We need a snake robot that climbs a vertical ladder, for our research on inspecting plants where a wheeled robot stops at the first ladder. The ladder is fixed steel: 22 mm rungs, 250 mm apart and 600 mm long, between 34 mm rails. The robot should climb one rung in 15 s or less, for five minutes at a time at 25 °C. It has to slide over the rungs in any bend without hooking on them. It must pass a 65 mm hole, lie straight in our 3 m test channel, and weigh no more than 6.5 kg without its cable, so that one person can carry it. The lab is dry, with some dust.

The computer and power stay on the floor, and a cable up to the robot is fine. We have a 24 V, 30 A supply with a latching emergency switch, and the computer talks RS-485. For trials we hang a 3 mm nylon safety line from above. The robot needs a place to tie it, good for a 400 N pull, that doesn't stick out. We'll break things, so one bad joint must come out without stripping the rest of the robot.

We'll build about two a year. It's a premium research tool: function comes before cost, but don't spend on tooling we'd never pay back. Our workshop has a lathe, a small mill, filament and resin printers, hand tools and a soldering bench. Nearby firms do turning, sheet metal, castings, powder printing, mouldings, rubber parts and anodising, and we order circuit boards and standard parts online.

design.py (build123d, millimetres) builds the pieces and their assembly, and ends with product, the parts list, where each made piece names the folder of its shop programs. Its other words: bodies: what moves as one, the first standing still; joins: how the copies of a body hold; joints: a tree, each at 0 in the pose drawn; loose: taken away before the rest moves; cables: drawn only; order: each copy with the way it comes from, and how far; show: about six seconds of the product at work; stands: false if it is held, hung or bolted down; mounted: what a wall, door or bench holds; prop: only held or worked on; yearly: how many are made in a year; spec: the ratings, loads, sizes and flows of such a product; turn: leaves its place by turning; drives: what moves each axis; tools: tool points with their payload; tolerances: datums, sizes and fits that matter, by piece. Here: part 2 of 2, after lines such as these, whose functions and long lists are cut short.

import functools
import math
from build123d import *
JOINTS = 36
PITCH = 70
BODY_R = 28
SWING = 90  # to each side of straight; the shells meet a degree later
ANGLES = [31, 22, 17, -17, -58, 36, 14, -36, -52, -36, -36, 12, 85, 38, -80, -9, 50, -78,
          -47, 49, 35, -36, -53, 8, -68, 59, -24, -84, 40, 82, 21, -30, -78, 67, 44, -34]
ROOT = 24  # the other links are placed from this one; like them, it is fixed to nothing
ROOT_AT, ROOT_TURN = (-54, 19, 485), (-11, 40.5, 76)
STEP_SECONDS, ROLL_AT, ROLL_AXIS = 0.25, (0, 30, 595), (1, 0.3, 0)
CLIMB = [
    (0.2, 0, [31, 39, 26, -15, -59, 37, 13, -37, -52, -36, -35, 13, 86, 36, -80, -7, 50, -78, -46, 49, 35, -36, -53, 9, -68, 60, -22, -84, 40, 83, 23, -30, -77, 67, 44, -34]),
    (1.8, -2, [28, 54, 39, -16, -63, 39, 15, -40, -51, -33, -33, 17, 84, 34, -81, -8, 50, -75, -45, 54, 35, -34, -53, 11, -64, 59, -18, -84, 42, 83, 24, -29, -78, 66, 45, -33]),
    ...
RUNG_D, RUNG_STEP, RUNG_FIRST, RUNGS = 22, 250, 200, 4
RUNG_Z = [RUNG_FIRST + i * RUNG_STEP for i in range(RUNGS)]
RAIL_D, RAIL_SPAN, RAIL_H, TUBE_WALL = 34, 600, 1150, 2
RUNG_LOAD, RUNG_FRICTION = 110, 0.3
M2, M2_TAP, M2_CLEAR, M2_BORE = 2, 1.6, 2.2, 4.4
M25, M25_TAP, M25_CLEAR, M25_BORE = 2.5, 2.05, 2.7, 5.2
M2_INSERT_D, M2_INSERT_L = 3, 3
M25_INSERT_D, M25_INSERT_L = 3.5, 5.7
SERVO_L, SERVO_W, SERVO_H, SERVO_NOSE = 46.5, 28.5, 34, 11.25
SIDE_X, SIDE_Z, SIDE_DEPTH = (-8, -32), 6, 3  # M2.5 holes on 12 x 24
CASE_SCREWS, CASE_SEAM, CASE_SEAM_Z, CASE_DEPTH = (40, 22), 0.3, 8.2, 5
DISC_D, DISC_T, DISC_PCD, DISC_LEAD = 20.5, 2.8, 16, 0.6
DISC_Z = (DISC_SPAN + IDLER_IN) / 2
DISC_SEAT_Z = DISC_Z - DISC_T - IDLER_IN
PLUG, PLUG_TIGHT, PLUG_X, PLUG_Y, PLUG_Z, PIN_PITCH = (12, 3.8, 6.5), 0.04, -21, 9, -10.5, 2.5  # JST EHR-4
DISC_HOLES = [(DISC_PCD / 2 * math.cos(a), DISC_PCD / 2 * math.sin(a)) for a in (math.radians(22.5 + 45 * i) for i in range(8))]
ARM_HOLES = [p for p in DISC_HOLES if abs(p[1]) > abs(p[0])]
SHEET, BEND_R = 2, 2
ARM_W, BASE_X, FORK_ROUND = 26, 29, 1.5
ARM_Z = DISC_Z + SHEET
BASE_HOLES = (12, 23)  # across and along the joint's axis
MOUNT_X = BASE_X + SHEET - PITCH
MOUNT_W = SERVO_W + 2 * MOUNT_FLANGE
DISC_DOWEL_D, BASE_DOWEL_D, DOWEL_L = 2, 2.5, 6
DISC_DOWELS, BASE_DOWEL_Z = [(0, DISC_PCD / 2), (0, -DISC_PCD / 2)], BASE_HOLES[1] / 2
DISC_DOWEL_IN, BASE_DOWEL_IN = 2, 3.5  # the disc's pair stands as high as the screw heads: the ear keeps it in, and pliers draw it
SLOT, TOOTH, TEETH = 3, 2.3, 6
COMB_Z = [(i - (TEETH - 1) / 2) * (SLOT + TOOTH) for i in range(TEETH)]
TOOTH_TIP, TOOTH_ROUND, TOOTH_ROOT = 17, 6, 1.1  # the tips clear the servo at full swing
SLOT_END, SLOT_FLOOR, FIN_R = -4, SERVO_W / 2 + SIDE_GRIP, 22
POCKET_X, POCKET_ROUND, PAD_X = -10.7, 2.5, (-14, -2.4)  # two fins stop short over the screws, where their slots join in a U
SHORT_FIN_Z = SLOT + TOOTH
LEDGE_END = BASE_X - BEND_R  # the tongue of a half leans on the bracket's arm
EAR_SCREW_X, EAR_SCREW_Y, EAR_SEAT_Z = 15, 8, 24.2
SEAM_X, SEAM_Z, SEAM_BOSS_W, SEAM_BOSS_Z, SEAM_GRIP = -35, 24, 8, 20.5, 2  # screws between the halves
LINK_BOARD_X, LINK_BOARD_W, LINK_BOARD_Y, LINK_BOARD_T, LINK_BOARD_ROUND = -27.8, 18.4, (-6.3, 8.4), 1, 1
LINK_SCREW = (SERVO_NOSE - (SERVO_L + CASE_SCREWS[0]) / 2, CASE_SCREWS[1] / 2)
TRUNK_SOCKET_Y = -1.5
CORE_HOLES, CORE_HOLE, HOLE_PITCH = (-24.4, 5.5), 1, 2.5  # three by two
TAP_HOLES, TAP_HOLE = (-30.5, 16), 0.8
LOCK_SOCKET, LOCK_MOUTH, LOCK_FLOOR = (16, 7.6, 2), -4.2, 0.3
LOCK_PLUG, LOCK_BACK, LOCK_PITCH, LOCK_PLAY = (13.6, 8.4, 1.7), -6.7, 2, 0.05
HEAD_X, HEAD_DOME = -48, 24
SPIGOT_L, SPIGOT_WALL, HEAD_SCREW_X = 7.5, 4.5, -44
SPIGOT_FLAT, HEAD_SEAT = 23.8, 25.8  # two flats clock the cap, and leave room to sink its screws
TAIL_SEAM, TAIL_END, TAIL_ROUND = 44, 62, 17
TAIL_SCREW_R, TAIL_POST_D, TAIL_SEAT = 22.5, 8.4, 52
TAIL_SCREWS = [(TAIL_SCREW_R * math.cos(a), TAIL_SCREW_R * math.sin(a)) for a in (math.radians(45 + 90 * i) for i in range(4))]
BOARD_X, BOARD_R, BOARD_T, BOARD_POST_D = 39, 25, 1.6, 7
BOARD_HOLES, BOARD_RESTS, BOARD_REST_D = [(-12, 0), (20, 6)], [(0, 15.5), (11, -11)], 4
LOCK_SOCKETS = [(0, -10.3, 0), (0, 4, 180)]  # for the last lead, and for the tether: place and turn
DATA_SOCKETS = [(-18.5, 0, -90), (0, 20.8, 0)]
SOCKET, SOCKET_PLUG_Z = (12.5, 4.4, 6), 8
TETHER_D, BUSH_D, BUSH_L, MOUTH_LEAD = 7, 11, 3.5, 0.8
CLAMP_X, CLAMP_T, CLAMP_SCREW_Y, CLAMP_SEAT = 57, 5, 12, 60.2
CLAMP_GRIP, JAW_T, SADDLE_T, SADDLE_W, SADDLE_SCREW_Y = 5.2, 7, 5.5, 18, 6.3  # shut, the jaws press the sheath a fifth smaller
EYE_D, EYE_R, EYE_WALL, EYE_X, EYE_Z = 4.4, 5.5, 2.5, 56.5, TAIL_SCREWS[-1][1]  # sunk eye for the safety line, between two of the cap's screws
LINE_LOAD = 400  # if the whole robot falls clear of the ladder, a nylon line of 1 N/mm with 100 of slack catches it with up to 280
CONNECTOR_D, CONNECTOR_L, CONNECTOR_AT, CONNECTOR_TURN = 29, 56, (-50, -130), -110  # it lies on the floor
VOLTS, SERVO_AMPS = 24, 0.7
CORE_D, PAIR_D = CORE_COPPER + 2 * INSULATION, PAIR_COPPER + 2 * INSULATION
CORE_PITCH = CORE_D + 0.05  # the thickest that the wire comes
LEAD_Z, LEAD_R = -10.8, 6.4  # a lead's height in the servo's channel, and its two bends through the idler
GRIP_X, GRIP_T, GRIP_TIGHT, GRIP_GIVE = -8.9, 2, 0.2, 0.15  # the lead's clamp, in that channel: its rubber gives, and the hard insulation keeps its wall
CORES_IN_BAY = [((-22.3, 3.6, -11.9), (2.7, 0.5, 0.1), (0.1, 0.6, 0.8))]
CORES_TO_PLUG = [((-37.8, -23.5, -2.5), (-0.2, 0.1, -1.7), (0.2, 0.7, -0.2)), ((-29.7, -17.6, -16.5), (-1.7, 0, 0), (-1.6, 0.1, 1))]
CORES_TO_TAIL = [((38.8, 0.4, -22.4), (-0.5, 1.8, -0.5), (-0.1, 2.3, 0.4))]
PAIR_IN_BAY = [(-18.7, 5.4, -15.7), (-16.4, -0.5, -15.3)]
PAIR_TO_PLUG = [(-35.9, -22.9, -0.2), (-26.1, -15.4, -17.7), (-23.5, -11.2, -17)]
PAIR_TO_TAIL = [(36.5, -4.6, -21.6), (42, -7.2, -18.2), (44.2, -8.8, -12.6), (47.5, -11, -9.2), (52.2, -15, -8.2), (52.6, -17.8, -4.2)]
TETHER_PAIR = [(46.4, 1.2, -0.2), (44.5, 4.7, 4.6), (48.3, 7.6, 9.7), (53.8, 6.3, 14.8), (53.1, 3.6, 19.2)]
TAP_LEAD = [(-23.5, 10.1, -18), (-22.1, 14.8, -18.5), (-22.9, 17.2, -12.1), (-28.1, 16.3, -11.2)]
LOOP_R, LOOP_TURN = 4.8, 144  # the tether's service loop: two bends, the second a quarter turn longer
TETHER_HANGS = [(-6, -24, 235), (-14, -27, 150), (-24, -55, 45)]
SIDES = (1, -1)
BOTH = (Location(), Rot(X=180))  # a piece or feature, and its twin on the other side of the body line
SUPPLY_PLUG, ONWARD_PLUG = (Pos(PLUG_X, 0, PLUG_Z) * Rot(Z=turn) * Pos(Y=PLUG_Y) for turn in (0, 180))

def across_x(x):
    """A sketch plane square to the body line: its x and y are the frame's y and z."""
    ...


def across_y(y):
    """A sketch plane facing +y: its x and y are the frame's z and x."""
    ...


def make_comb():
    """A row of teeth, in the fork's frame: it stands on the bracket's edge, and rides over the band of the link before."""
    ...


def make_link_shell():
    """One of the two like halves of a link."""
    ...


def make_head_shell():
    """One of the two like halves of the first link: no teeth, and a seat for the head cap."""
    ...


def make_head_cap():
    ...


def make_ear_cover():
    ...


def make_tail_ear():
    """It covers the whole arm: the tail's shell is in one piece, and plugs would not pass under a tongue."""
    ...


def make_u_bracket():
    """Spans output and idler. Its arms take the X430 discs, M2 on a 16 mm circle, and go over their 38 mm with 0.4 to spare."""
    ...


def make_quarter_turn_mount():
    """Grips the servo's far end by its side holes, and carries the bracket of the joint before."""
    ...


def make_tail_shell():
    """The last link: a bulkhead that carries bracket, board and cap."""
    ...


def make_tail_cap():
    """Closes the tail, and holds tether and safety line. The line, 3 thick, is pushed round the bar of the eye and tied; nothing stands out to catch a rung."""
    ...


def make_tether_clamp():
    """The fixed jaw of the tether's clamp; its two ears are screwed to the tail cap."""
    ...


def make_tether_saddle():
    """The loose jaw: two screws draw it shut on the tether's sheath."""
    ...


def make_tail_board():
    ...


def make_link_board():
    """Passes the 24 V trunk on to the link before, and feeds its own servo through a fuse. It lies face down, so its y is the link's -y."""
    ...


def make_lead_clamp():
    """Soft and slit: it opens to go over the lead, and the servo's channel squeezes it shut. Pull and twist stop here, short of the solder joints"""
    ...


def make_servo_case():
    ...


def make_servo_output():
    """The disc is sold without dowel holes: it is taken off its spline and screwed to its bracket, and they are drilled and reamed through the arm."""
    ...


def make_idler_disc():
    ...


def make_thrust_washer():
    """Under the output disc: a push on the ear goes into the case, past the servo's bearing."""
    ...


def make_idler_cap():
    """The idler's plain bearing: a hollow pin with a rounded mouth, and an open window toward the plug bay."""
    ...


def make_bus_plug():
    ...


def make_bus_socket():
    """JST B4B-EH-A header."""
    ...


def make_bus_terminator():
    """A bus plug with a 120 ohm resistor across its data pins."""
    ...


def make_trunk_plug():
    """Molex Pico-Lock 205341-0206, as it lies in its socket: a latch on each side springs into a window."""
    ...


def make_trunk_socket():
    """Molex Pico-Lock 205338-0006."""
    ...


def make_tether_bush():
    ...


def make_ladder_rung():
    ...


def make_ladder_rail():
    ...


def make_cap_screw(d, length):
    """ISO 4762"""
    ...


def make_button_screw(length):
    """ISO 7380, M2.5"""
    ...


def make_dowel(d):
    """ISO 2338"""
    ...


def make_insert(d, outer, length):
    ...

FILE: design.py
def make_tether_connector():
    """An SP21 in-line plug: it takes the lead from the supply and the bus adapter."""
    with BuildPart() as connector:
        with BuildSketch():
            r = CONNECTOR_D / 2
            Polygon((0, 0), (0, r / 2), (r, r - 2), (CONNECTOR_L / 2, r - 2), (CONNECTOR_L / 2, r), (CONNECTOR_L, r), (CONNECTOR_L, 0), align=None)
        revolve(axis=Axis.X)
        with Locations(across_x(CONNECTOR_L)):
            Hole(r - 2, r)
    return connector.part


# Frames: LINK[k] carries servo k, FORK[k] is what that servo turns. Link 1 is the head, link 37 the tail.
NEXT = Pos(X=PITCH) * Rot(X=90)
LINK = {ROOT: Location(ROOT_AT, ROOT_TURN)}
for k in range(ROOT, JOINTS + 1):
    LINK[k + 1] = LINK[k] * Rot(Z=ANGLES[k - 1]) * NEXT
for k in range(ROOT - 1, 0, -1):
    LINK[k] = LINK[k + 1] * (Rot(Z=ANGLES[k - 1]) * NEXT).inverse()
AXES = range(1, JOINTS + 1)
MIDDLE = AXES[1:]
FORK = {k: LINK[k] * Rot(Z=ANGLES[k - 1]) for k in AXES}
TAIL = FORK[JOINTS]
TAIL_FACE = Location(across_x(0))

ARM_SCREWS = [side * Pos(x, y, ARM_Z) for side in BOTH for x, y in ARM_HOLES]
EAR_SCREWS = [side * Pos(EAR_SCREW_X, s * EAR_SCREW_Y, EAR_SEAT_Z) for side in BOTH for s in SIDES]
BASE_SCREWS = [Location(across_x(BASE_X)) * place * Rot(X=180) for place in GridLocations(*BASE_HOLES, 2, 2)]
BASE_DOWELS = [Location(across_x(MOUNT_X + BASE_DOWEL_IN - DOWEL_L)) * Pos(X=s * BASE_DOWEL_Z) for s in SIDES]
MOUNT_SCREWS = [side * Location(across_y(MOUNT_W / 2)) * Pos(s * SIDE_Z, SIDE_X[1]) for side in BOTH for s in SIDES]
PAD_SCREWS = [side * Location(across_y(SLOT_FLOOR)) * Pos(s * SIDE_Z, SIDE_X[0]) for side in BOTH for s in SIDES]
SEAM_SCREWS = [side * Location(across_y(SEAM_GRIP)) * Pos(-SEAM_Z, SEAM_X) for side in BOTH]
SEAM_INSERTS = [side * Location(across_y(0)) * Pos(SEAM_Z, SEAM_X) * Rot(X=180) for side in BOTH]
HEAD_SCREWS = [LINK[1] * side * Location(across_y(0)) * Pos(0, HEAD_SCREW_X) for side in BOTH]
LINK_BOARD = Pos(Z=-SERVO_H / 2) * Rot(X=180)
LINK_SOCKET = LINK_BOARD * Pos(LINK_BOARD_X, -TRUNK_SOCKET_Y, LINK_BOARD_T) * Rot(Z=180)
BOARD_SCREWS = [TAIL * TAIL_FACE * Pos(*p, BOARD_X) for p in BOARD_HOLES]
BOARD_TOP = TAIL_FACE * Pos(Z=BOARD_X + BOARD_T)
TAIL_SOCKET, TETHER_SOCKET = (BOARD_TOP * Pos(y, z) * Rot(Z=turn) for y, z, turn in LOCK_SOCKETS)
BOARD_SOCKETS = [BOARD_TOP * Pos(y, z) * Rot(Z=turn) for y, z, turn in DATA_SOCKETS]
BOARD_PLUGS = [place * Pos(Z=SOCKET_PLUG_Z) * Rot(X=180) for place in BOARD_SOCKETS]
TRUNK_PLUGS = [LINK[k] * LINK_SOCKET for k in MIDDLE] + [TAIL * TAIL_SOCKET, TAIL * TETHER_SOCKET]
CLAMP = TAIL * TAIL_FACE * Pos(Z=CLAMP_X - CLAMP_T)
CONNECTOR = Location((*CONNECTOR_AT, CONNECTOR_D / 2), (0, 0, CONNECTOR_TURN))
CAP_SCREWS = [TAIL * TAIL_FACE * Pos(*p) for p in TAIL_SCREWS]

if __name__ == "__main__":
    case, output, washer, disc, cap = make_servo_case(), make_servo_output(), make_thrust_washer(), make_idler_disc(), make_idler_cap()
    bracket, mount, comb, shell, head_shell = make_u_bracket(), make_quarter_turn_mount(), make_comb(), make_link_shell(), make_head_shell()
    ear_cover, tail_ear, link_board, lead_clamp = make_ear_cover(), make_tail_ear(), make_link_board(), make_lead_clamp()
    plug, socket, trunk_plug, trunk_socket = make_bus_plug(), make_bus_socket(), make_trunk_plug(), make_trunk_socket()
    m2x4, m2x5, m25x5, m25x8, m25x12 = make_cap_screw(M2, 4), make_cap_screw(M2, 5), make_button_screw(5), make_button_screw(8), make_cap_screw(M25, 12)
    insert, tail_insert = make_insert(M2, M2_INSERT_D, M2_INSERT_L), make_insert(M25, M25_INSERT_D, M25_INSERT_L)
    disc_dowel, base_dowel = make_dowel(DISC_DOWEL_D), make_dowel(BASE_DOWEL_D)
    assembly = Compound(children=[
        *[LINK[k] * case for k in AXES],  # Servo case
        *[FORK[k] * output for k in AXES],  # Servo output
        *[LINK[k] * Pos(Z=DISC_SEAT_Z) * washer for k in AXES],  # Thrust washer
        *[FORK[k] * disc for k in AXES],  # Idler disc
        *[LINK[k] * cap for k in AXES],  # Idler bearing cap
        *[FORK[k] * bracket for k in AXES],  # U-bracket
        *[LINK[k] * mount for k in MIDDLE],  # Quarter-turn mount
        *[FORK[k] * Pos(*p, DISC_Z - DISC_DOWEL_IN) * disc_dowel for k in AXES for p in DISC_DOWELS],  # Disc dowel
        *[LINK[k] * place * base_dowel for k in MIDDLE for place in BASE_DOWELS],  # Base dowel
        *[FORK[k] * side * comb for k in AXES for side in BOTH],  # Comb
        *[LINK[k] * side * shell for k in MIDDLE for side in BOTH],  # Link shell
        *[FORK[k] * side * ear_cover for k in AXES[:-1] for side in BOTH],  # Ear cover
        *[TAIL * side * tail_ear for side in BOTH],  # Tail ear
        *[LINK[k] * LINK_BOARD * link_board for k in AXES],  # Link board
        *[LINK[k] * Location(across_x(GRIP_X)) * lead_clamp for k in AXES],  # Lead clamp
        *[place * trunk_socket for place in [LINK[1] * LINK_SOCKET, *TRUNK_PLUGS]],  # Trunk socket
        *[place * trunk_plug for place in TRUNK_PLUGS],  # Trunk plug
        *[LINK[k] * SUPPLY_PLUG * plug for k in AXES],  # Supply plug
        *[LINK[k] * ONWARD_PLUG * plug for k in MIDDLE],  # Onward plug
        *[LINK[k] * LINK_BOARD * Pos(LINK_SCREW[0], -LINK_SCREW[1], LINK_BOARD_T) * m25x5 for k in AXES],  # Link board screw
        *[FORK[k] * place * m2x4 for k in AXES for place in ARM_SCREWS],  # Arm screw
        *[FORK[k] * place * m2x5 for k in AXES for place in EAR_SCREWS],  # Ear screw
        *[FORK[k] * place * m25x5 for k in AXES for place in BASE_SCREWS],  # Base screw
        *[LINK[k] * place * m25x5 for k in MIDDLE for place in MOUNT_SCREWS],  # Mount screw
        *[LINK[k] * place * m25x5 for k in AXES for place in PAD_SCREWS],  # Shell screw
        *[LINK[k] * place * m2x5 for k in AXES for place in SEAM_SCREWS],  # Seam screw
        *[LINK[k] * place * insert for k in AXES for place in SEAM_INSERTS],  # Seam insert
        *[LINK[1] * side * head_shell for side in BOTH],  # Head shell
        LINK[1] * make_head_cap(),  # Head cap-1
        *[place * Pos(Z=SPIGOT_FLAT) * insert for place in HEAD_SCREWS],  # Head insert
        *[place * Pos(Z=HEAD_SEAT) * m2x5 for place in HEAD_SCREWS],  # Head screw
        LINK[1] * ONWARD_PLUG * make_bus_terminator(),  # Bus terminator-1
        TAIL * make_tail_shell(),  # Tail shell-1
        *[TAIL * place * Pos(Z=-SHEET) * tail_insert for place in BASE_SCREWS],  # Base insert
        TAIL * TAIL_FACE * Pos(Z=BOARD_X) * make_tail_board(),  # Tail board-1
        *[TAIL * place * socket for place in BOARD_SOCKETS],  # Board socket
        *[TAIL * place * plug for place in BOARD_PLUGS],  # Board plug
        *[place * insert for place in BOARD_SCREWS],  # Board insert
        *[place * Pos(Z=BOARD_T) * m2x5 for place in BOARD_SCREWS],  # Board screw
        TAIL * make_tail_cap(),  # Tail cap-1
        *[place * Pos(Z=TAIL_SEAM) * tail_insert for place in CAP_SCREWS],  # Cap insert
        *[place * Pos(Z=TAIL_SEAT) * m25x12 for place in CAP_SCREWS],  # Cap screw
        CLAMP * Pos(Z=CLAMP_T) * make_tether_bush(),  # Tether bush-1
        CLAMP * make_tether_clamp(),  # Tether clamp-1
        CLAMP * make_tether_saddle(),  # Tether saddle-1
        *[CLAMP * Location(across_y(SADDLE_T)) * Pos(CLAMP_T / 2, s * SADDLE_SCREW_Y) * m25x12 for s in SIDES],  # Saddle screw
        *[TAIL * TAIL_FACE * Pos(s * CLAMP_SCREW_Y, 0, CLAMP_SEAT) * m25x8 for s in SIDES],  # Clamp screw
        CONNECTOR * make_tether_connector(),  # Tether connector-1
        *[Pos(Z=z) * make_ladder_rung() for z in RUNG_Z],  # Ladder rung
        *[Rot(Z=a) * Pos(X=-RAIL_SPAN / 2) * make_ladder_rail() for a in (0, 180)],  # Ladder rail
    ])


def at(frame, *point):
    return list((frame * Pos(*point)).position)


def way(frame, *direction):
    return list((frame * Pos(*direction)).position - frame.position)


def copies(name, number=1, each=1):
    """The copies of a piece that belong to the module of that number."""
    return [f"{name}-{(number - 1) * each + i + 1}" for i in range(each)]


def put(names, frame=None, direction=None, travel=15):
    return {"put": names, "from": way(frame, *direction), "travel": travel} if frame else {"put": names}


def put_twins(names, frame, direction, travel=15):
    """The first half of names from that direction, the others from the far side."""
    half = len(names) // 2
    return [put(part, frame * side, direction, travel) for part, side in zip((names[:half], names[half:]), BOTH)]


def halves(k):
    return copies("Link shell", k - 1, 2) if k > 1 else copies("Head shell", 1, 2)


def ears(k):
    return copies("Ear cover", k, 2) if k < JOINTS else copies("Tail ear", 1, 2)


def bus_plugs(k):
    return copies("Supply plug", k) + (copies("Onward plug", k - 1) if k > 1 else ["Bus terminator-1"])


def servo_side(k):
    """What is fast to the case of servo k."""
    counts = {"Servo case": 1, "Thrust washer": 1, "Idler bearing cap": 1, "Lead clamp": 1, "Link board": 1, "Trunk socket": 1, "Link board screw": 1, "Shell screw": 4, "Seam screw": 2, "Seam insert": 2}
    names = [copy for name, each in counts.items() for copy in copies(name, k, each)] + bus_plugs(k) + halves(k)
    if k == 1:
        return names + ["Head cap-1", *copies("Head insert", 1, 2), *copies("Head screw", 1, 2)]
    return names + copies("Trunk plug", k - 1) + copies("Quarter-turn mount", k - 1) + copies("Base dowel", k - 1, 2) + copies("Mount screw", k - 1, 4)


def output_side(k):
    """What servo k turns."""
    counts = {"Servo output": 1, "Idler disc": 1, "U-bracket": 1, "Disc dowel": 2, "Comb": 2, "Arm screw": 8, "Ear screw": 4, "Base screw": 4}
    return [copy for name, each in counts.items() for copy in copies(name, k, each)] + ears(k)


def link_name(k):
    return {1: "head", JOINTS + 1: "tail"}.get(k, f"link {k}")


def joint_name(k):
    return f"{'pitch' if k % 2 else 'yaw'} {k}"


def joint(k):
    """Links before the root hang on the link behind them; a positive move always raises the servo's angle."""
    on, moves, sense = (k, k + 1, 1) if k >= ROOT else (k + 1, k, -1)
    return {"name": joint_name(k), "type": "hinge", "on": link_name(on), "moves": link_name(moves), "at": at(LINK[k], 0, 0, 0), "axis": way(LINK[k], 0, 0, sense),
            "range": [-SWING - ANGLES[k - 1], SWING - ANGLES[k - 1]]}


def half_steps(k, i):
    """One half of link k, with its insert, and the two screws that hold it on the servo."""
    half, side = halves(k)[i], LINK[k] * BOTH[i]
    return [{"group": half + " with insert", "steps": [put([half]), put([copies("Seam insert", k, 2)[i]], side, (0, -1, 0))]}, put([f"@{half} with insert"], side, (0, 1, 0), 30),
            put(copies("Shell screw", 2 * k - 1 + i, 2), side, (0, 1, 0), 20)]


def closing_steps(k):
    return half_steps(k, 1) + put_twins(copies("Seam screw", k, 2), LINK[k], (0, 1, 0), 30)


def module_steps(k):
    """On the bench: a servo with its lead, the bracket and combs of the joint before it, and the half that lies away from its free sockets.
    Board, supply plug, clamp and idler come on one finished lead, which drops into the servo's channel and hangs out of the idler."""
    link, back = LINK[k], (0, 0, -1)
    steps = [put(copies("Servo case", k) + copies("Thrust washer", k) + copies("Servo output", k)), put(copies("Lead clamp", k), link, back),
             put(copies("Idler disc", k) + copies("Idler bearing cap", k), link, back), put(copies("Supply plug", k), link, back),
             {"group": f"lead {k}", "steps": [put(copies("Link board", k)), put(copies("Trunk socket", k), link, back)]},
             put([f"@lead {k}"], link, back), put(copies("Link board screw", k), link, back)]
    if k > 1:
        steps += [{"group": f"mount {k}", "steps": [put(copies("Quarter-turn mount", k - 1)), put(copies("Base dowel", k - 1, 2), link, FORE)]},
                  put([f"@mount {k}"], link, FORE), *put_twins(copies("Mount screw", k - 1, 4), link, (0, 1, 0)),
                  put(copies("U-bracket", k - 1), link, FORE), put(copies("Base screw", k - 1, 4), link, FORE, 50), *put_twins(copies("Comb", k - 1, 2), link, back)]
    return steps + half_steps(k, 0)


def joint_steps(k):
    """The next link slides over the discs of servo k, and over its lead. The lead is plugged in, and then the link is closed and the arms are covered.
    To part a joint, swing the next one fully away from the second half, which then lifts off."""
    fork, out = FORK[k], (0, 0, 1)
    steps = [{"group": link_name(k + 1), "steps": module_steps(k + 1) if k < JOINTS else TAIL_STEPS}, put(["@" + link_name(k + 1)], fork, AFT, 45),
             put(copies("Disc dowel", k, 2), fork, out), *put_twins(copies("Arm screw", k, 8), fork, out)]
    if k < JOINTS:
        steps += [put(copies("Onward plug", k), LINK[k + 1], (0, 0, -1), 25), put(copies("Trunk plug", k), LINK[k + 1], (0, -1, 0), 8), *closing_steps(k + 1)]
    return steps + put_twins(ears(k), fork, out) + put_twins(copies("Ear screw", k, 4), fork, out)


AFT, FORE = (1, 0, 0), (-1, 0, 0)
TAIL_SOCKETS, TAIL_PLUGS = ([f"{name}-{first + i}" for i in range(2)] for name, first in (("Trunk socket", JOINTS + 1), ("Trunk plug", JOINTS)))
HEAD_STEPS = module_steps(1) + [put(["Bus terminator-1"], LINK[1], (0, 0, -1))] + closing_steps(1) + [
    {"group": "head cap", "steps": [put(["Head cap-1"]), *put_twins(copies("Head insert", 1, 2), LINK[1], (0, 1, 0))]},
    put(["@head cap"], LINK[1], FORE), *put_twins(copies("Head screw", 1, 2), LINK[1], (0, 1, 0))]
TAIL_STEPS = [
    put(["Tail shell-1"]), put(copies("Base insert", 1, 4), TAIL, FORE, 25), put(copies("Board insert", 1, 2) + copies("Cap insert", 1, 4), TAIL, AFT),
    {"group": "last bracket", "steps": [put(copies("U-bracket", JOINTS)), *put_twins(copies("Comb", JOINTS, 2), TAIL, (0, 1, 0))]},
    put(["@last bracket"], TAIL, FORE, 25), put(copies("Base screw", JOINTS, 4), TAIL, FORE, 50)]
# Cap, bush and clamp stay on the tether; its loop lets the cap stand 20 off while the two plugs go in
TETHER_STEPS = [
    {"group": "board", "steps": [put(["Tail board-1"]), put(TAIL_SOCKETS + copies("Board socket", 1, 2), TAIL, AFT)]},
    put(["@board"], TAIL, AFT), put(copies("Board screw", 1, 2), TAIL, AFT),
    *({"put": [plug], "path": [way(TAIL * socket, 0, -7, 0), way(TAIL * socket, 0, 0, 10)]} for plug, socket in zip(TAIL_PLUGS, (TAIL_SOCKET, TETHER_SOCKET))),
    put(copies("Board plug", 1, 2), TAIL, AFT),
    {"group": "tail cap", "steps": [
        put(["Tail cap-1"]), put(["Tether bush-1"], TAIL, FORE, 20),
        {"group": "clamp", "steps": [put(["Tether clamp-1"]), put(["Tether saddle-1"], CLAMP, (0, 1, 0)), put(copies("Saddle screw", 1, 2), CLAMP, (0, 1, 0))]},
        put(["@clamp"], TAIL, FORE), put(copies("Clamp screw", 1, 2), TAIL, AFT)]},
    put(["@tail cap"], TAIL, AFT, 20), put(copies("Cap screw", 1, 4), TAIL, AFT, 25)]
LADDER_STEPS = [put(["Tether connector-1"], Location(), (0, 0, 1), 30), put(copies("Ladder rung", 1, RUNGS), Location(), FORE, RAIL_SPAN), put(["Ladder rail-1"], Location(), FORE, 40), put(["Ladder rail-2"], Location(), AFT, 40)]
TAIL_PIECES = {"Tail shell": 1, "Base insert": 4, "Tail board": 1, "Board socket": 2, "Board plug": 2, "Board insert": 2, "Board screw": 2, "Tail cap": 1, "Cap insert": 4, "Cap screw": 4,
               "Tether bush": 1, "Tether clamp": 1, "Tether saddle": 1, "Saddle screw": 2, "Clamp screw": 2}
TAIL_COPIES = [copy for name, each in TAIL_PIECES.items() for copy in copies(name, 1, each)] + TAIL_SOCKETS + TAIL_PLUGS
BODIES = {link_name(k): (servo_side(k) if k <= JOINTS else TAIL_COPIES) + (output_side(k - 1) if k > 1 else []) for k in sorted(LINK)}


def cable(d, finish, points, start, end):
    """A smooth run through (body, place) points, some with a heading; start and end are its headings there."""
    places = [Vector(point[1]) for point in points]
    ways = [start, *(list(((b - a).normalized() + (c - b).normalized()).normalized()) for a, b, c in zip(places, places[1:], places[2:])), end]
    return {"d": d, "finish": finish, "through": [[*point, heading][:3] for point, heading in zip(points, ways)]}


def traced(k, frame, course, steps):
    """Points of link k with their headings, on a course that is given in that frame."""
    return [(link_name(k), at(frame, *course(t)), way(frame, *(course(t + 0.001) - course(t - 0.001)).normalized())) for t in steps]


def on_link(k, points):
    return [(link_name(k), at(LINK[k], *p)) for p in points]


def on_fork(k, points):
    return [(link_name(k + 1), at(FORK[k], *p)) for p in points]


def spread(stations, column, row):
    """One core's places along a run of stations."""
    return [Vector(middle) + Vector(step) * column + Vector(plus) * row for middle, step, plus in stations]


def across_joint(k, column, row):
    """A core's way through its clamp, round two bends through the hollow idler, and along the arm. The bundle's twist is shared out over the bends."""
    angle, centre, aside = ANGLES[k - 1], LEAD_Z - LEAD_R, Vector(0, (column + 0.5) * CORE_PITCH, row * CORE_PITCH / 2)

    def course(t):
        """From -1 in the servo's channel to 1 on the arm."""
        side, turned = (1, angle) if t > 0 else (-1, 0)
        twist = turned - angle * (2 + t + math.sin(t * math.pi / 2)) / 4
        place = aside.rotate(Axis.X, twist) - Vector(0, 0, side * LEAD_R)
        return (place.rotate(Axis.Y, 90 * (1 - abs(t))) + Vector(side * LEAD_R, 0, centre)).rotate(Axis.Z, turned)

    grip = [(link_name(k), at(LINK[k], *(aside + Vector(GRIP_X, 0, LEAD_Z))), way(LINK[k], *AFT))]
    arm = [(link_name(k + 1), at(FORK[k], *(aside + Vector(LEDGE_END, 0, centre - LEAD_R))), way(FORK[k], *AFT))]
    return grip + traced(k, LINK[k], course, (-0.7, 0)) + traced(k + 1, LINK[k], course, (0.5, 1)) + arm


def lock_pin(socket, column, row):
    """Where a core leaves a trunk plug: three poles of ground, and three of plus."""
    return (socket * Pos(LOCK_PITCH * (column + 1.5 * row), LOCK_BACK, LOCK_SOCKET[2] / 2)).position


def pin_pair(plug, side):
    """Where a pair leaves a bus plug: the data pair on side 1, the supply pair on side -1."""
    return (plug * Pos(X=side * PIN_PITCH)).position


def power_core(k, column, row):
    """One of the six, from its hole in link board k to its pole in the next trunk plug."""
    hole = (CORE_HOLES[0] + column * HOLE_PITCH, CORE_HOLES[1] + row * HOLE_PITCH / 2, -SERVO_H / 2)
    points = on_link(k, [hole, *spread(CORES_IN_BAY, column, row)]) + across_joint(k, column, row)
    if k < JOINTS:
        points += on_link(k + 1, [*spread(CORES_TO_PLUG, column, row), lock_pin(LINK_SOCKET, column, row)])
    else:
        points += on_fork(k, [*spread(CORES_TO_TAIL, column, row), lock_pin(TAIL_SOCKET, column, row)])
    return cable(CORE_D, POLES[row], points, way(LINK[k], 0, 0, 1), way(TRUNK_PLUGS[k - 1], 0, 1, 0))


def data_pair(k):
    """From servo k, beside the power cores, to the next servo or to the tail board."""
    points = on_link(k, [pin_pair(SUPPLY_PLUG, 1), *PAIR_IN_BAY]) + across_joint(k, -2, 0)
    if k < JOINTS:
        points, end = points + on_link(k + 1, [*PAIR_TO_PLUG, pin_pair(ONWARD_PLUG, 1)]), way(LINK[k + 1], 0, 0, 1)
    else:
        points, end = points + on_fork(k, [*PAIR_TO_TAIL, pin_pair(BOARD_PLUGS[0], 1)]), way(TAIL, *FORE)
    return cable(PAIR_D, "grey plastic", points, way(LINK[k], 0, 0, -1), end)


def tap_pair(k):
    """From the supply plug, in a loop beside the servo, to the fuse on its link board."""
    down = way(LINK[k], 0, 0, -1)
    return cable(PAIR_D, "orange plastic", on_link(k, [pin_pair(SUPPLY_PLUG, -1), *TAP_LEAD, (*TAP_HOLES, -SERVO_H / 2)]), down, down)


def tether_core(column, row):
    """From the end of the sheath, where the six lie in a zigzag, round the service loop, to the tether's trunk plug."""
    start, pin, order = Vector(CLAMP_X - CLAMP_T, 0, 0), lock_pin(TETHER_SOCKET, column, row), column + 1.5 * row
    first, whole = start + Vector(0, 0, LOOP_R), 2 * LOOP_TURN + 90
    second = first + Vector(0, 0, -2 * LOOP_R).rotate(Axis.Y, LOOP_TURN)

    def course(t):
        """By the degrees that the core has turned."""
        fanned = math.sin(t / whole * math.pi / 2) ** 2
        y, out = -order * (0.7 * CORE_D * (1 - fanned) + LOCK_PITCH * fanned), row * (-1) ** column * 0.4 * CORE_D * (1 - fanned)
        if t < LOOP_TURN:
            return first + Vector(0, y, out - LOOP_R).rotate(Axis.Y, t)
        return second + Vector(0, y, out + LOOP_R).rotate(Axis.Y, 2 * LOOP_TURN - t)

    points = traced(JOINTS + 1, TAIL, course, range(0, whole + 1, 18)) + on_fork(JOINTS, [pin])
    return cable(CORE_D, POLES[row], points, way(TAIL, *FORE), way(TAIL * TETHER_SOCKET, 0, 1, 0))


def tether_pair():
    points = on_fork(JOINTS, [(CLAMP_X - CLAMP_T, 0, -1.5 * CORE_D), *TETHER_PAIR, pin_pair(BOARD_PLUGS[1], 1)])
    return cable(CORE_D, "grey plastic", points, way(TAIL, *FORE), way(TAIL, *FORE))


POLES = {1: "red plastic", -1: "black plastic"}
CORES = [(column, row) for column in (-1, 0, 1) for row in POLES]
TETHER = cable(TETHER_D, "#3c3a3a rubber", on_fork(JOINTS, [(CLAMP_X - CLAMP_T, 0, 0), (TAIL_END, 0, 0), (TAIL_END + 16, 0, 0)])
               + [("ladder", list(p)) for p in (*TETHER_HANGS, at(CONNECTOR, 0, 0, 0))], way(TAIL, *AFT), way(CONNECTOR, *AFT))
LEADS = [wire for k in AXES for wire in (*(power_core(k, *core) for core in CORES), data_pair(k), tap_pair(k))]


def thread(d, start, end):
    return {"male": False, "d": d, "pitch": {M2: 0.4, M25: 0.45}[d], "from": list(start), "to": list(end)}


BLACK = {"material": "ABS", "finish": "#26272a plastic"}
BRIGHT = {"finish": "zinc steel"}
SERVO = "bus servo Dynamixel XH430-V350-R, 24 V, 3.3 N m at 0.7 A stalled, coreless motor, gearbox 353.5:1, 12-bit absolute encoder, RS-485"
IDLER = "hollow idler set HN12-I101"
PLUG_NAME = {"bought": "JST EHR-4 keyed plug, 3 A", "material": "PA6", "finish": "white plastic", "grams": 0.3}
ON_FIN = LINK[ROOT] * Rot(X=math.degrees(math.asin(SHORT_FIN_Z / BODY_R)))

RISES, ROLLS = ([0, *(step[i] for step in CLIMB)] for i in range(2))

product = {
    "name": "Ladder-climbing snake robot",
    "yearly": 2,
    "pieces": {
        "Link shell": {"folder": "link_shell", **BLACK},
        "Comb": {"folder": "comb", **BLACK},
        "Ear cover": {"folder": "ear_cover", **BLACK},
        "Tail ear": {"folder": "tail_ear", **BLACK},
        "Head shell": {"folder": "head_shell", **BLACK},
        "Head cap": {"folder": "head_cap", **BLACK},
        "Tail shell": {"folder": "tail_shell", **BLACK},
        "Tail cap": {"folder": "tail_cap", **BLACK},
        "Lead clamp": {"folder": "lead_clamp", "material": "rubber NBR", "finish": "black rubber"},
        "U-bracket": {"folder": "u_bracket", "material": "aluminium 5052-H32", "finish": "aluminium"},
        "Quarter-turn mount": {"folder": "quarter_turn_mount", "material": "aluminium 6061-T6", "finish": "aluminium"},
        "Tether clamp": {"folder": "tether_clamp", "material": "aluminium 5052-H32", "finish": "aluminium"},
        "Tether saddle": {"folder": "tether_saddle", "material": "aluminium 5052-H32", "finish": "aluminium"},
        "Link board": {"folder": "link_board", "material": "FR4", "finish": "green"},
        "Tail board": {"folder": "tail_board", "material": "FR4", "finish": "green"},
        # The case has a plastic back, and holds motor, gears and board
        "Servo case": {"bought": SERVO, "material": "aluminium", "finish": "#3a3b3e paint", "grams": 78,
                       "threads": [thread(M25, (x, t * SERVO_W / 2, s * SIDE_Z), (x, t * (SERVO_W / 2 - SIDE_DEPTH), s * SIDE_Z)) for x in SIDE_X for s in SIDES for t in SIDES]
                       + [thread(M25, (*LINK_SCREW, -SERVO_H / 2), (*LINK_SCREW, CASE_DEPTH - SERVO_H / 2))]},
        "Thrust washer": {"bought": SERVO, "material": "acetal (POM)", "finish": "black plastic", "grams": 0.1},
        "Servo output": {"bought": SERVO, "material": "aluminium", "finish": "aluminium", "grams": 4, "threads": [thread(M2, (*p, DISC_Z), (*p, DISC_Z - DISC_T)) for p in DISC_HOLES]},
        "Idler disc": {"bought": IDLER, "material": "aluminium", "finish": "aluminium", "grams": 1.6, "threads": [thread(M2, (*p, -DISC_Z), (*p, DISC_T - DISC_Z)) for p in DISC_HOLES]},
        "Idler bearing cap": {"bought": IDLER, "material": "acetal (POM)", "finish": "black plastic", "grams": 0.4},
        "Supply plug": PLUG_NAME,
        "Onward plug": PLUG_NAME,
        "Board plug": PLUG_NAME,
        "Board socket": {"bought": "JST B4B-EH-A keyed header, 3 A", "material": "PA6", "finish": "white plastic", "grams": 0.4},
        "Trunk plug": {"bought": "Molex Pico-Lock 205341-0206 keyed, latching plug, 6 poles of 5 A", "material": "PA6", "finish": "black plastic", "grams": 0.3},
        "Trunk socket": {"bought": "Molex Pico-Lock 205338-0006 keyed header, 6 poles of 5 A", "material": "PA6", "finish": "black plastic", "grams": 0.4},
        "Tether connector": {"bought": "SP21 keyed in-line plug, 4 poles, 30 A", "material": "PA6", "finish": "black plastic", "grams": 30},
        # The terminator is made up with the leads, from a bought housing, contacts and resistor
        "Bus terminator": {"bought": "RS-485 terminator, 120 ohm 0.25 W in a JST EHR-4 plug", "material": "PA6", "finish": "white plastic", "grams": 0.5},
        "Tether bush": {"bought": "cable bush 7 x 11 x 3.5", "material": "rubber NBR", "finish": "black rubber", "grams": 0.4},
        "Disc dowel": {"bought": f"ISO2338 {DISC_DOWEL_D}x{DOWEL_L}"},
        "Base dowel": {"bought": f"ISO2338 {BASE_DOWEL_D}x{DOWEL_L}"},
        # Every screw is locked by a dry patch: liquid thread lock would crack the ABS
        "Arm screw": {"bought": "ISO4762 M2x4 nylon patch", **BRIGHT},
        **{name: {"bought": "ISO4762 M2x5 nylon patch", **BRIGHT} for name in ("Ear screw", "Seam screw", "Head screw", "Board screw")},
        **{name: {"bought": "ISO7380 M2.5x5 nylon patch"} for name in ("Base screw", "Mount screw", "Shell screw", "Link board screw")},
        "Clamp screw": {"bought": "ISO7380 M2.5x8 nylon patch", **BRIGHT},
        **{name: {"bought": "ISO4762 M2.5x12 nylon patch", **BRIGHT} for name in ("Cap screw", "Saddle screw")},
        **{name: {"bought": "INSERT M2x3"} for name in ("Seam insert", "Head insert", "Board insert")},
        **{name: {"bought": f"INSERT M2.5x{M25_INSERT_L}"} for name in ("Base insert", "Cap insert")},
        **{name: {"bought": "fixed steel ladder, rungs at 250", "material": "mild steel S235", "finish": "#77777a paint", "prop": True} for name in ("Ladder rung", "Ladder rail")},
    },
    "bodies": {"ladder": [*copies("Ladder rail", 1, 2), *copies("Ladder rung", 1, RUNGS), "Tether connector-1"], **BODIES},
    "joins": [[copy, f"Servo case-{k}", "press"] for k in AXES for copy in bus_plugs(k) + copies("Idler bearing cap", k)]  # plugs and caps click in
    + [[f"Lead clamp-{k}", f"Servo case-{k}", "glue"] for k in AXES]  # a drop of cyanoacrylate on the channel's floor
    + [[dowel, f"Quarter-turn mount-{k - 1}", "press"] for k in MIDDLE for dowel in copies("Base dowel", k - 1, 2)]
    + [[insert, half, "press"] for k in AXES for insert, half in zip(copies("Seam insert", k, 2), halves(k))]  # all inserts are knurled and melted in
    + [[insert, "Head cap-1", "press"] for insert in copies("Head insert", 1, 2)]
    + [[insert, "Tail shell-1", "press"] for name in ("Base insert", "Board insert", "Cap insert") for insert in copies(name, 1, TAIL_PIECES[name])]
    + [[f"Trunk socket-{k}", f"Link board-{k}", "solder"] for k in AXES]
    + [[socket, "Tail board-1", "solder"] for socket in TAIL_SOCKETS + copies("Board socket", 1, 2)]
    + [[f"Trunk plug-{n}", f"Trunk socket-{n + 1}", "snap"] for n in range(1, len(TRUNK_PLUGS) + 1)]
    + [[f"Board plug-{n}", f"Board socket-{n}", "press"] for n in (1, 2)],
    # The robot only lies on the rungs. "hang" is no bearing: it is the rise and roll that the rungs give the root link as the body feeds over them
    "joints": [{"name": "hang", "type": "turn-slide", "on": "ladder", "moves": link_name(ROOT), "at": list(ROLL_AT), "axis": [0, 0, 1], "about": list(ROLL_AXIS), "loose": True,
                "range": {"slide": [min(RISES), max(RISES)], "turn": [min(ROLLS), max(ROLLS)]}},
               *(joint(k) for k in sorted(AXES, key=lambda k: abs(k + 0.5 - ROOT)))],
    # Peak is the servo's stall torque, rated the fifth of it that its maker advises (0.7 W in the winding), and speed is without load.
    # Hanging on the rungs asks up to 1.3 N m, and a climb 2.3 at most and 0.6 to 1.0 rms of the worst joint: that warms it about 4 K a minute, so the controller
    # reads each servo's temperature and rests the robot, hooked on three rungs, at 65 C.
    # a servo holds seven links level, and the gait lays the body on a rung before that.
    # The stop key holds the pose under power; without power the body sags, and may slip off its rungs.
    # So for trials a safety line from above is tied to the eye in the tail cap; it belongs to the test rig, like the mat under the ladder.
    "drives": [{"joint": joint_name(k), "by": [f"Servo case-{k}", f"Servo output-{k}"], "rated": 0.66, "peak": 3.3, "speed": 186, "brake": False} for k in AXES],
    "order": HEAD_STEPS + [step for k in AXES for step in joint_steps(k)] + TETHER_STEPS + LADDER_STEPS,
    "show": [{"move": {"hang.slide": rise, "hang.turn": roll, **{joint_name(k): angles[k - 1] - ANGLES[k - 1] for k in AXES}}, "seconds": STEP_SECONDS, "steady": True} for rise, roll, angles in CLIMB],
    "tools": [{"on": "Head cap-1", "at": at(LINK[1], HEAD_X - HEAD_DOME, 0, 0), "payload_kg": 0}],  # it carries no load
    # One rail: 24 V from a 30 A laboratory supply on the floor, whose latching emergency switch cuts it. A climb takes 4 to 6 A, and 9 at most;
    # the controller sets the servos' current limits so that together they stay under 12 A: any one may stall, but never all (25 A).
    # After 0.1 s above 12 A the supply's overcurrent trip latches it off until it is reset by hand. Should that fail, the tail's 12 A fuse opens:
    # the loop to the head and back has 0.5 ohm at most, so a short anywhere draws the whole 30 A. A chafed core that draws less than the trip shows as
    # current that no servo reports: the controller compares the two every 0.1 s, and switches the supply off at 1 A of difference.
    # Tether -> tail board (fuse, surge diode, buffer) -> trunk, from link board to link board. In tether and trunk each pole is three cores of 0.34 mm2
    # on three latched contacts, which bear 4 A each on that wire; at 9 A the trunk loses 1.7 V at most. The tether is a drag-chain cable, 4 x 2 x 0.34 in PUR.
    # The trunk's cores are not tied together: they slide and twist over 75 mm, from their clamp to the next plug, and bend at 4 diameters in the joint.
    # Each link board feeds its own servo (0.7 A at most) through a 2 A fuse, a 0.14 mm2 pair and 3 A contacts. Each servo holds its own driver and encoder.
    # The RS-485 pair runs from servo to servo. It ends in 120 ohms at the adapter on the floor and in the head; the tail board only biases and guards it.
    "cables": [*LEADS, TETHER, *(tether_core(*core) for core in CORES), tether_pair()],
    # Each bracket is reamed with its own disc and mount screwed on, and the three are numbered
    "tolerances": {"together": [["U-bracket", "Quarter-turn mount"]]},
    "stands": False,
    "mounted": copies("Ladder rail", 1, 2),
    # 36 modules of 150 g; a rung bears on one place with up to twice the robot's weight, and drags on it sideways
    "spec": {"grams": 5400, "volts": VOLTS, "loads": [
        {"on": "Tail cap-1", "newtons": LINE_LOAD, "way": way(TAIL, *AFT), "at": at(TAIL, EYE_X - EYE_R + EYE_D / 2, 0, EYE_Z)},
        {"on": halves(ROOT)[0], "newtons": round(RUNG_LOAD * math.hypot(1, RUNG_FRICTION)), "way": way(ON_FIN, 0, -1, -RUNG_FRICTION), "at": at(ON_FIN, PAD_X[0], BODY_R, 0)},
        {"on": ears(ROOT - 1)[0], "newtons": RUNG_LOAD, "way": way(FORK[ROOT - 1], 0, 0, -1), "at": at(FORK[ROOT - 1], 0, 0, BODY_R)},
        {"on": copies("Comb", ROOT - 1, 2)[0], "newtons": RUNG_LOAD, "way": way(FORK[ROOT - 1], 0, -1, 0), "at": at(FORK[ROOT - 1], TOOTH_TIP + TOOTH_ROUND, BODY_R, COMB_Z[TEETH // 2])},
        {"on": halves(ROOT)[0], "newtons": RUNG_LOAD, "way": way(LINK[ROOT], 0, -1, 0), "at": at(LINK[ROOT], SEAM_X, BODY_R, 0)}]},
}
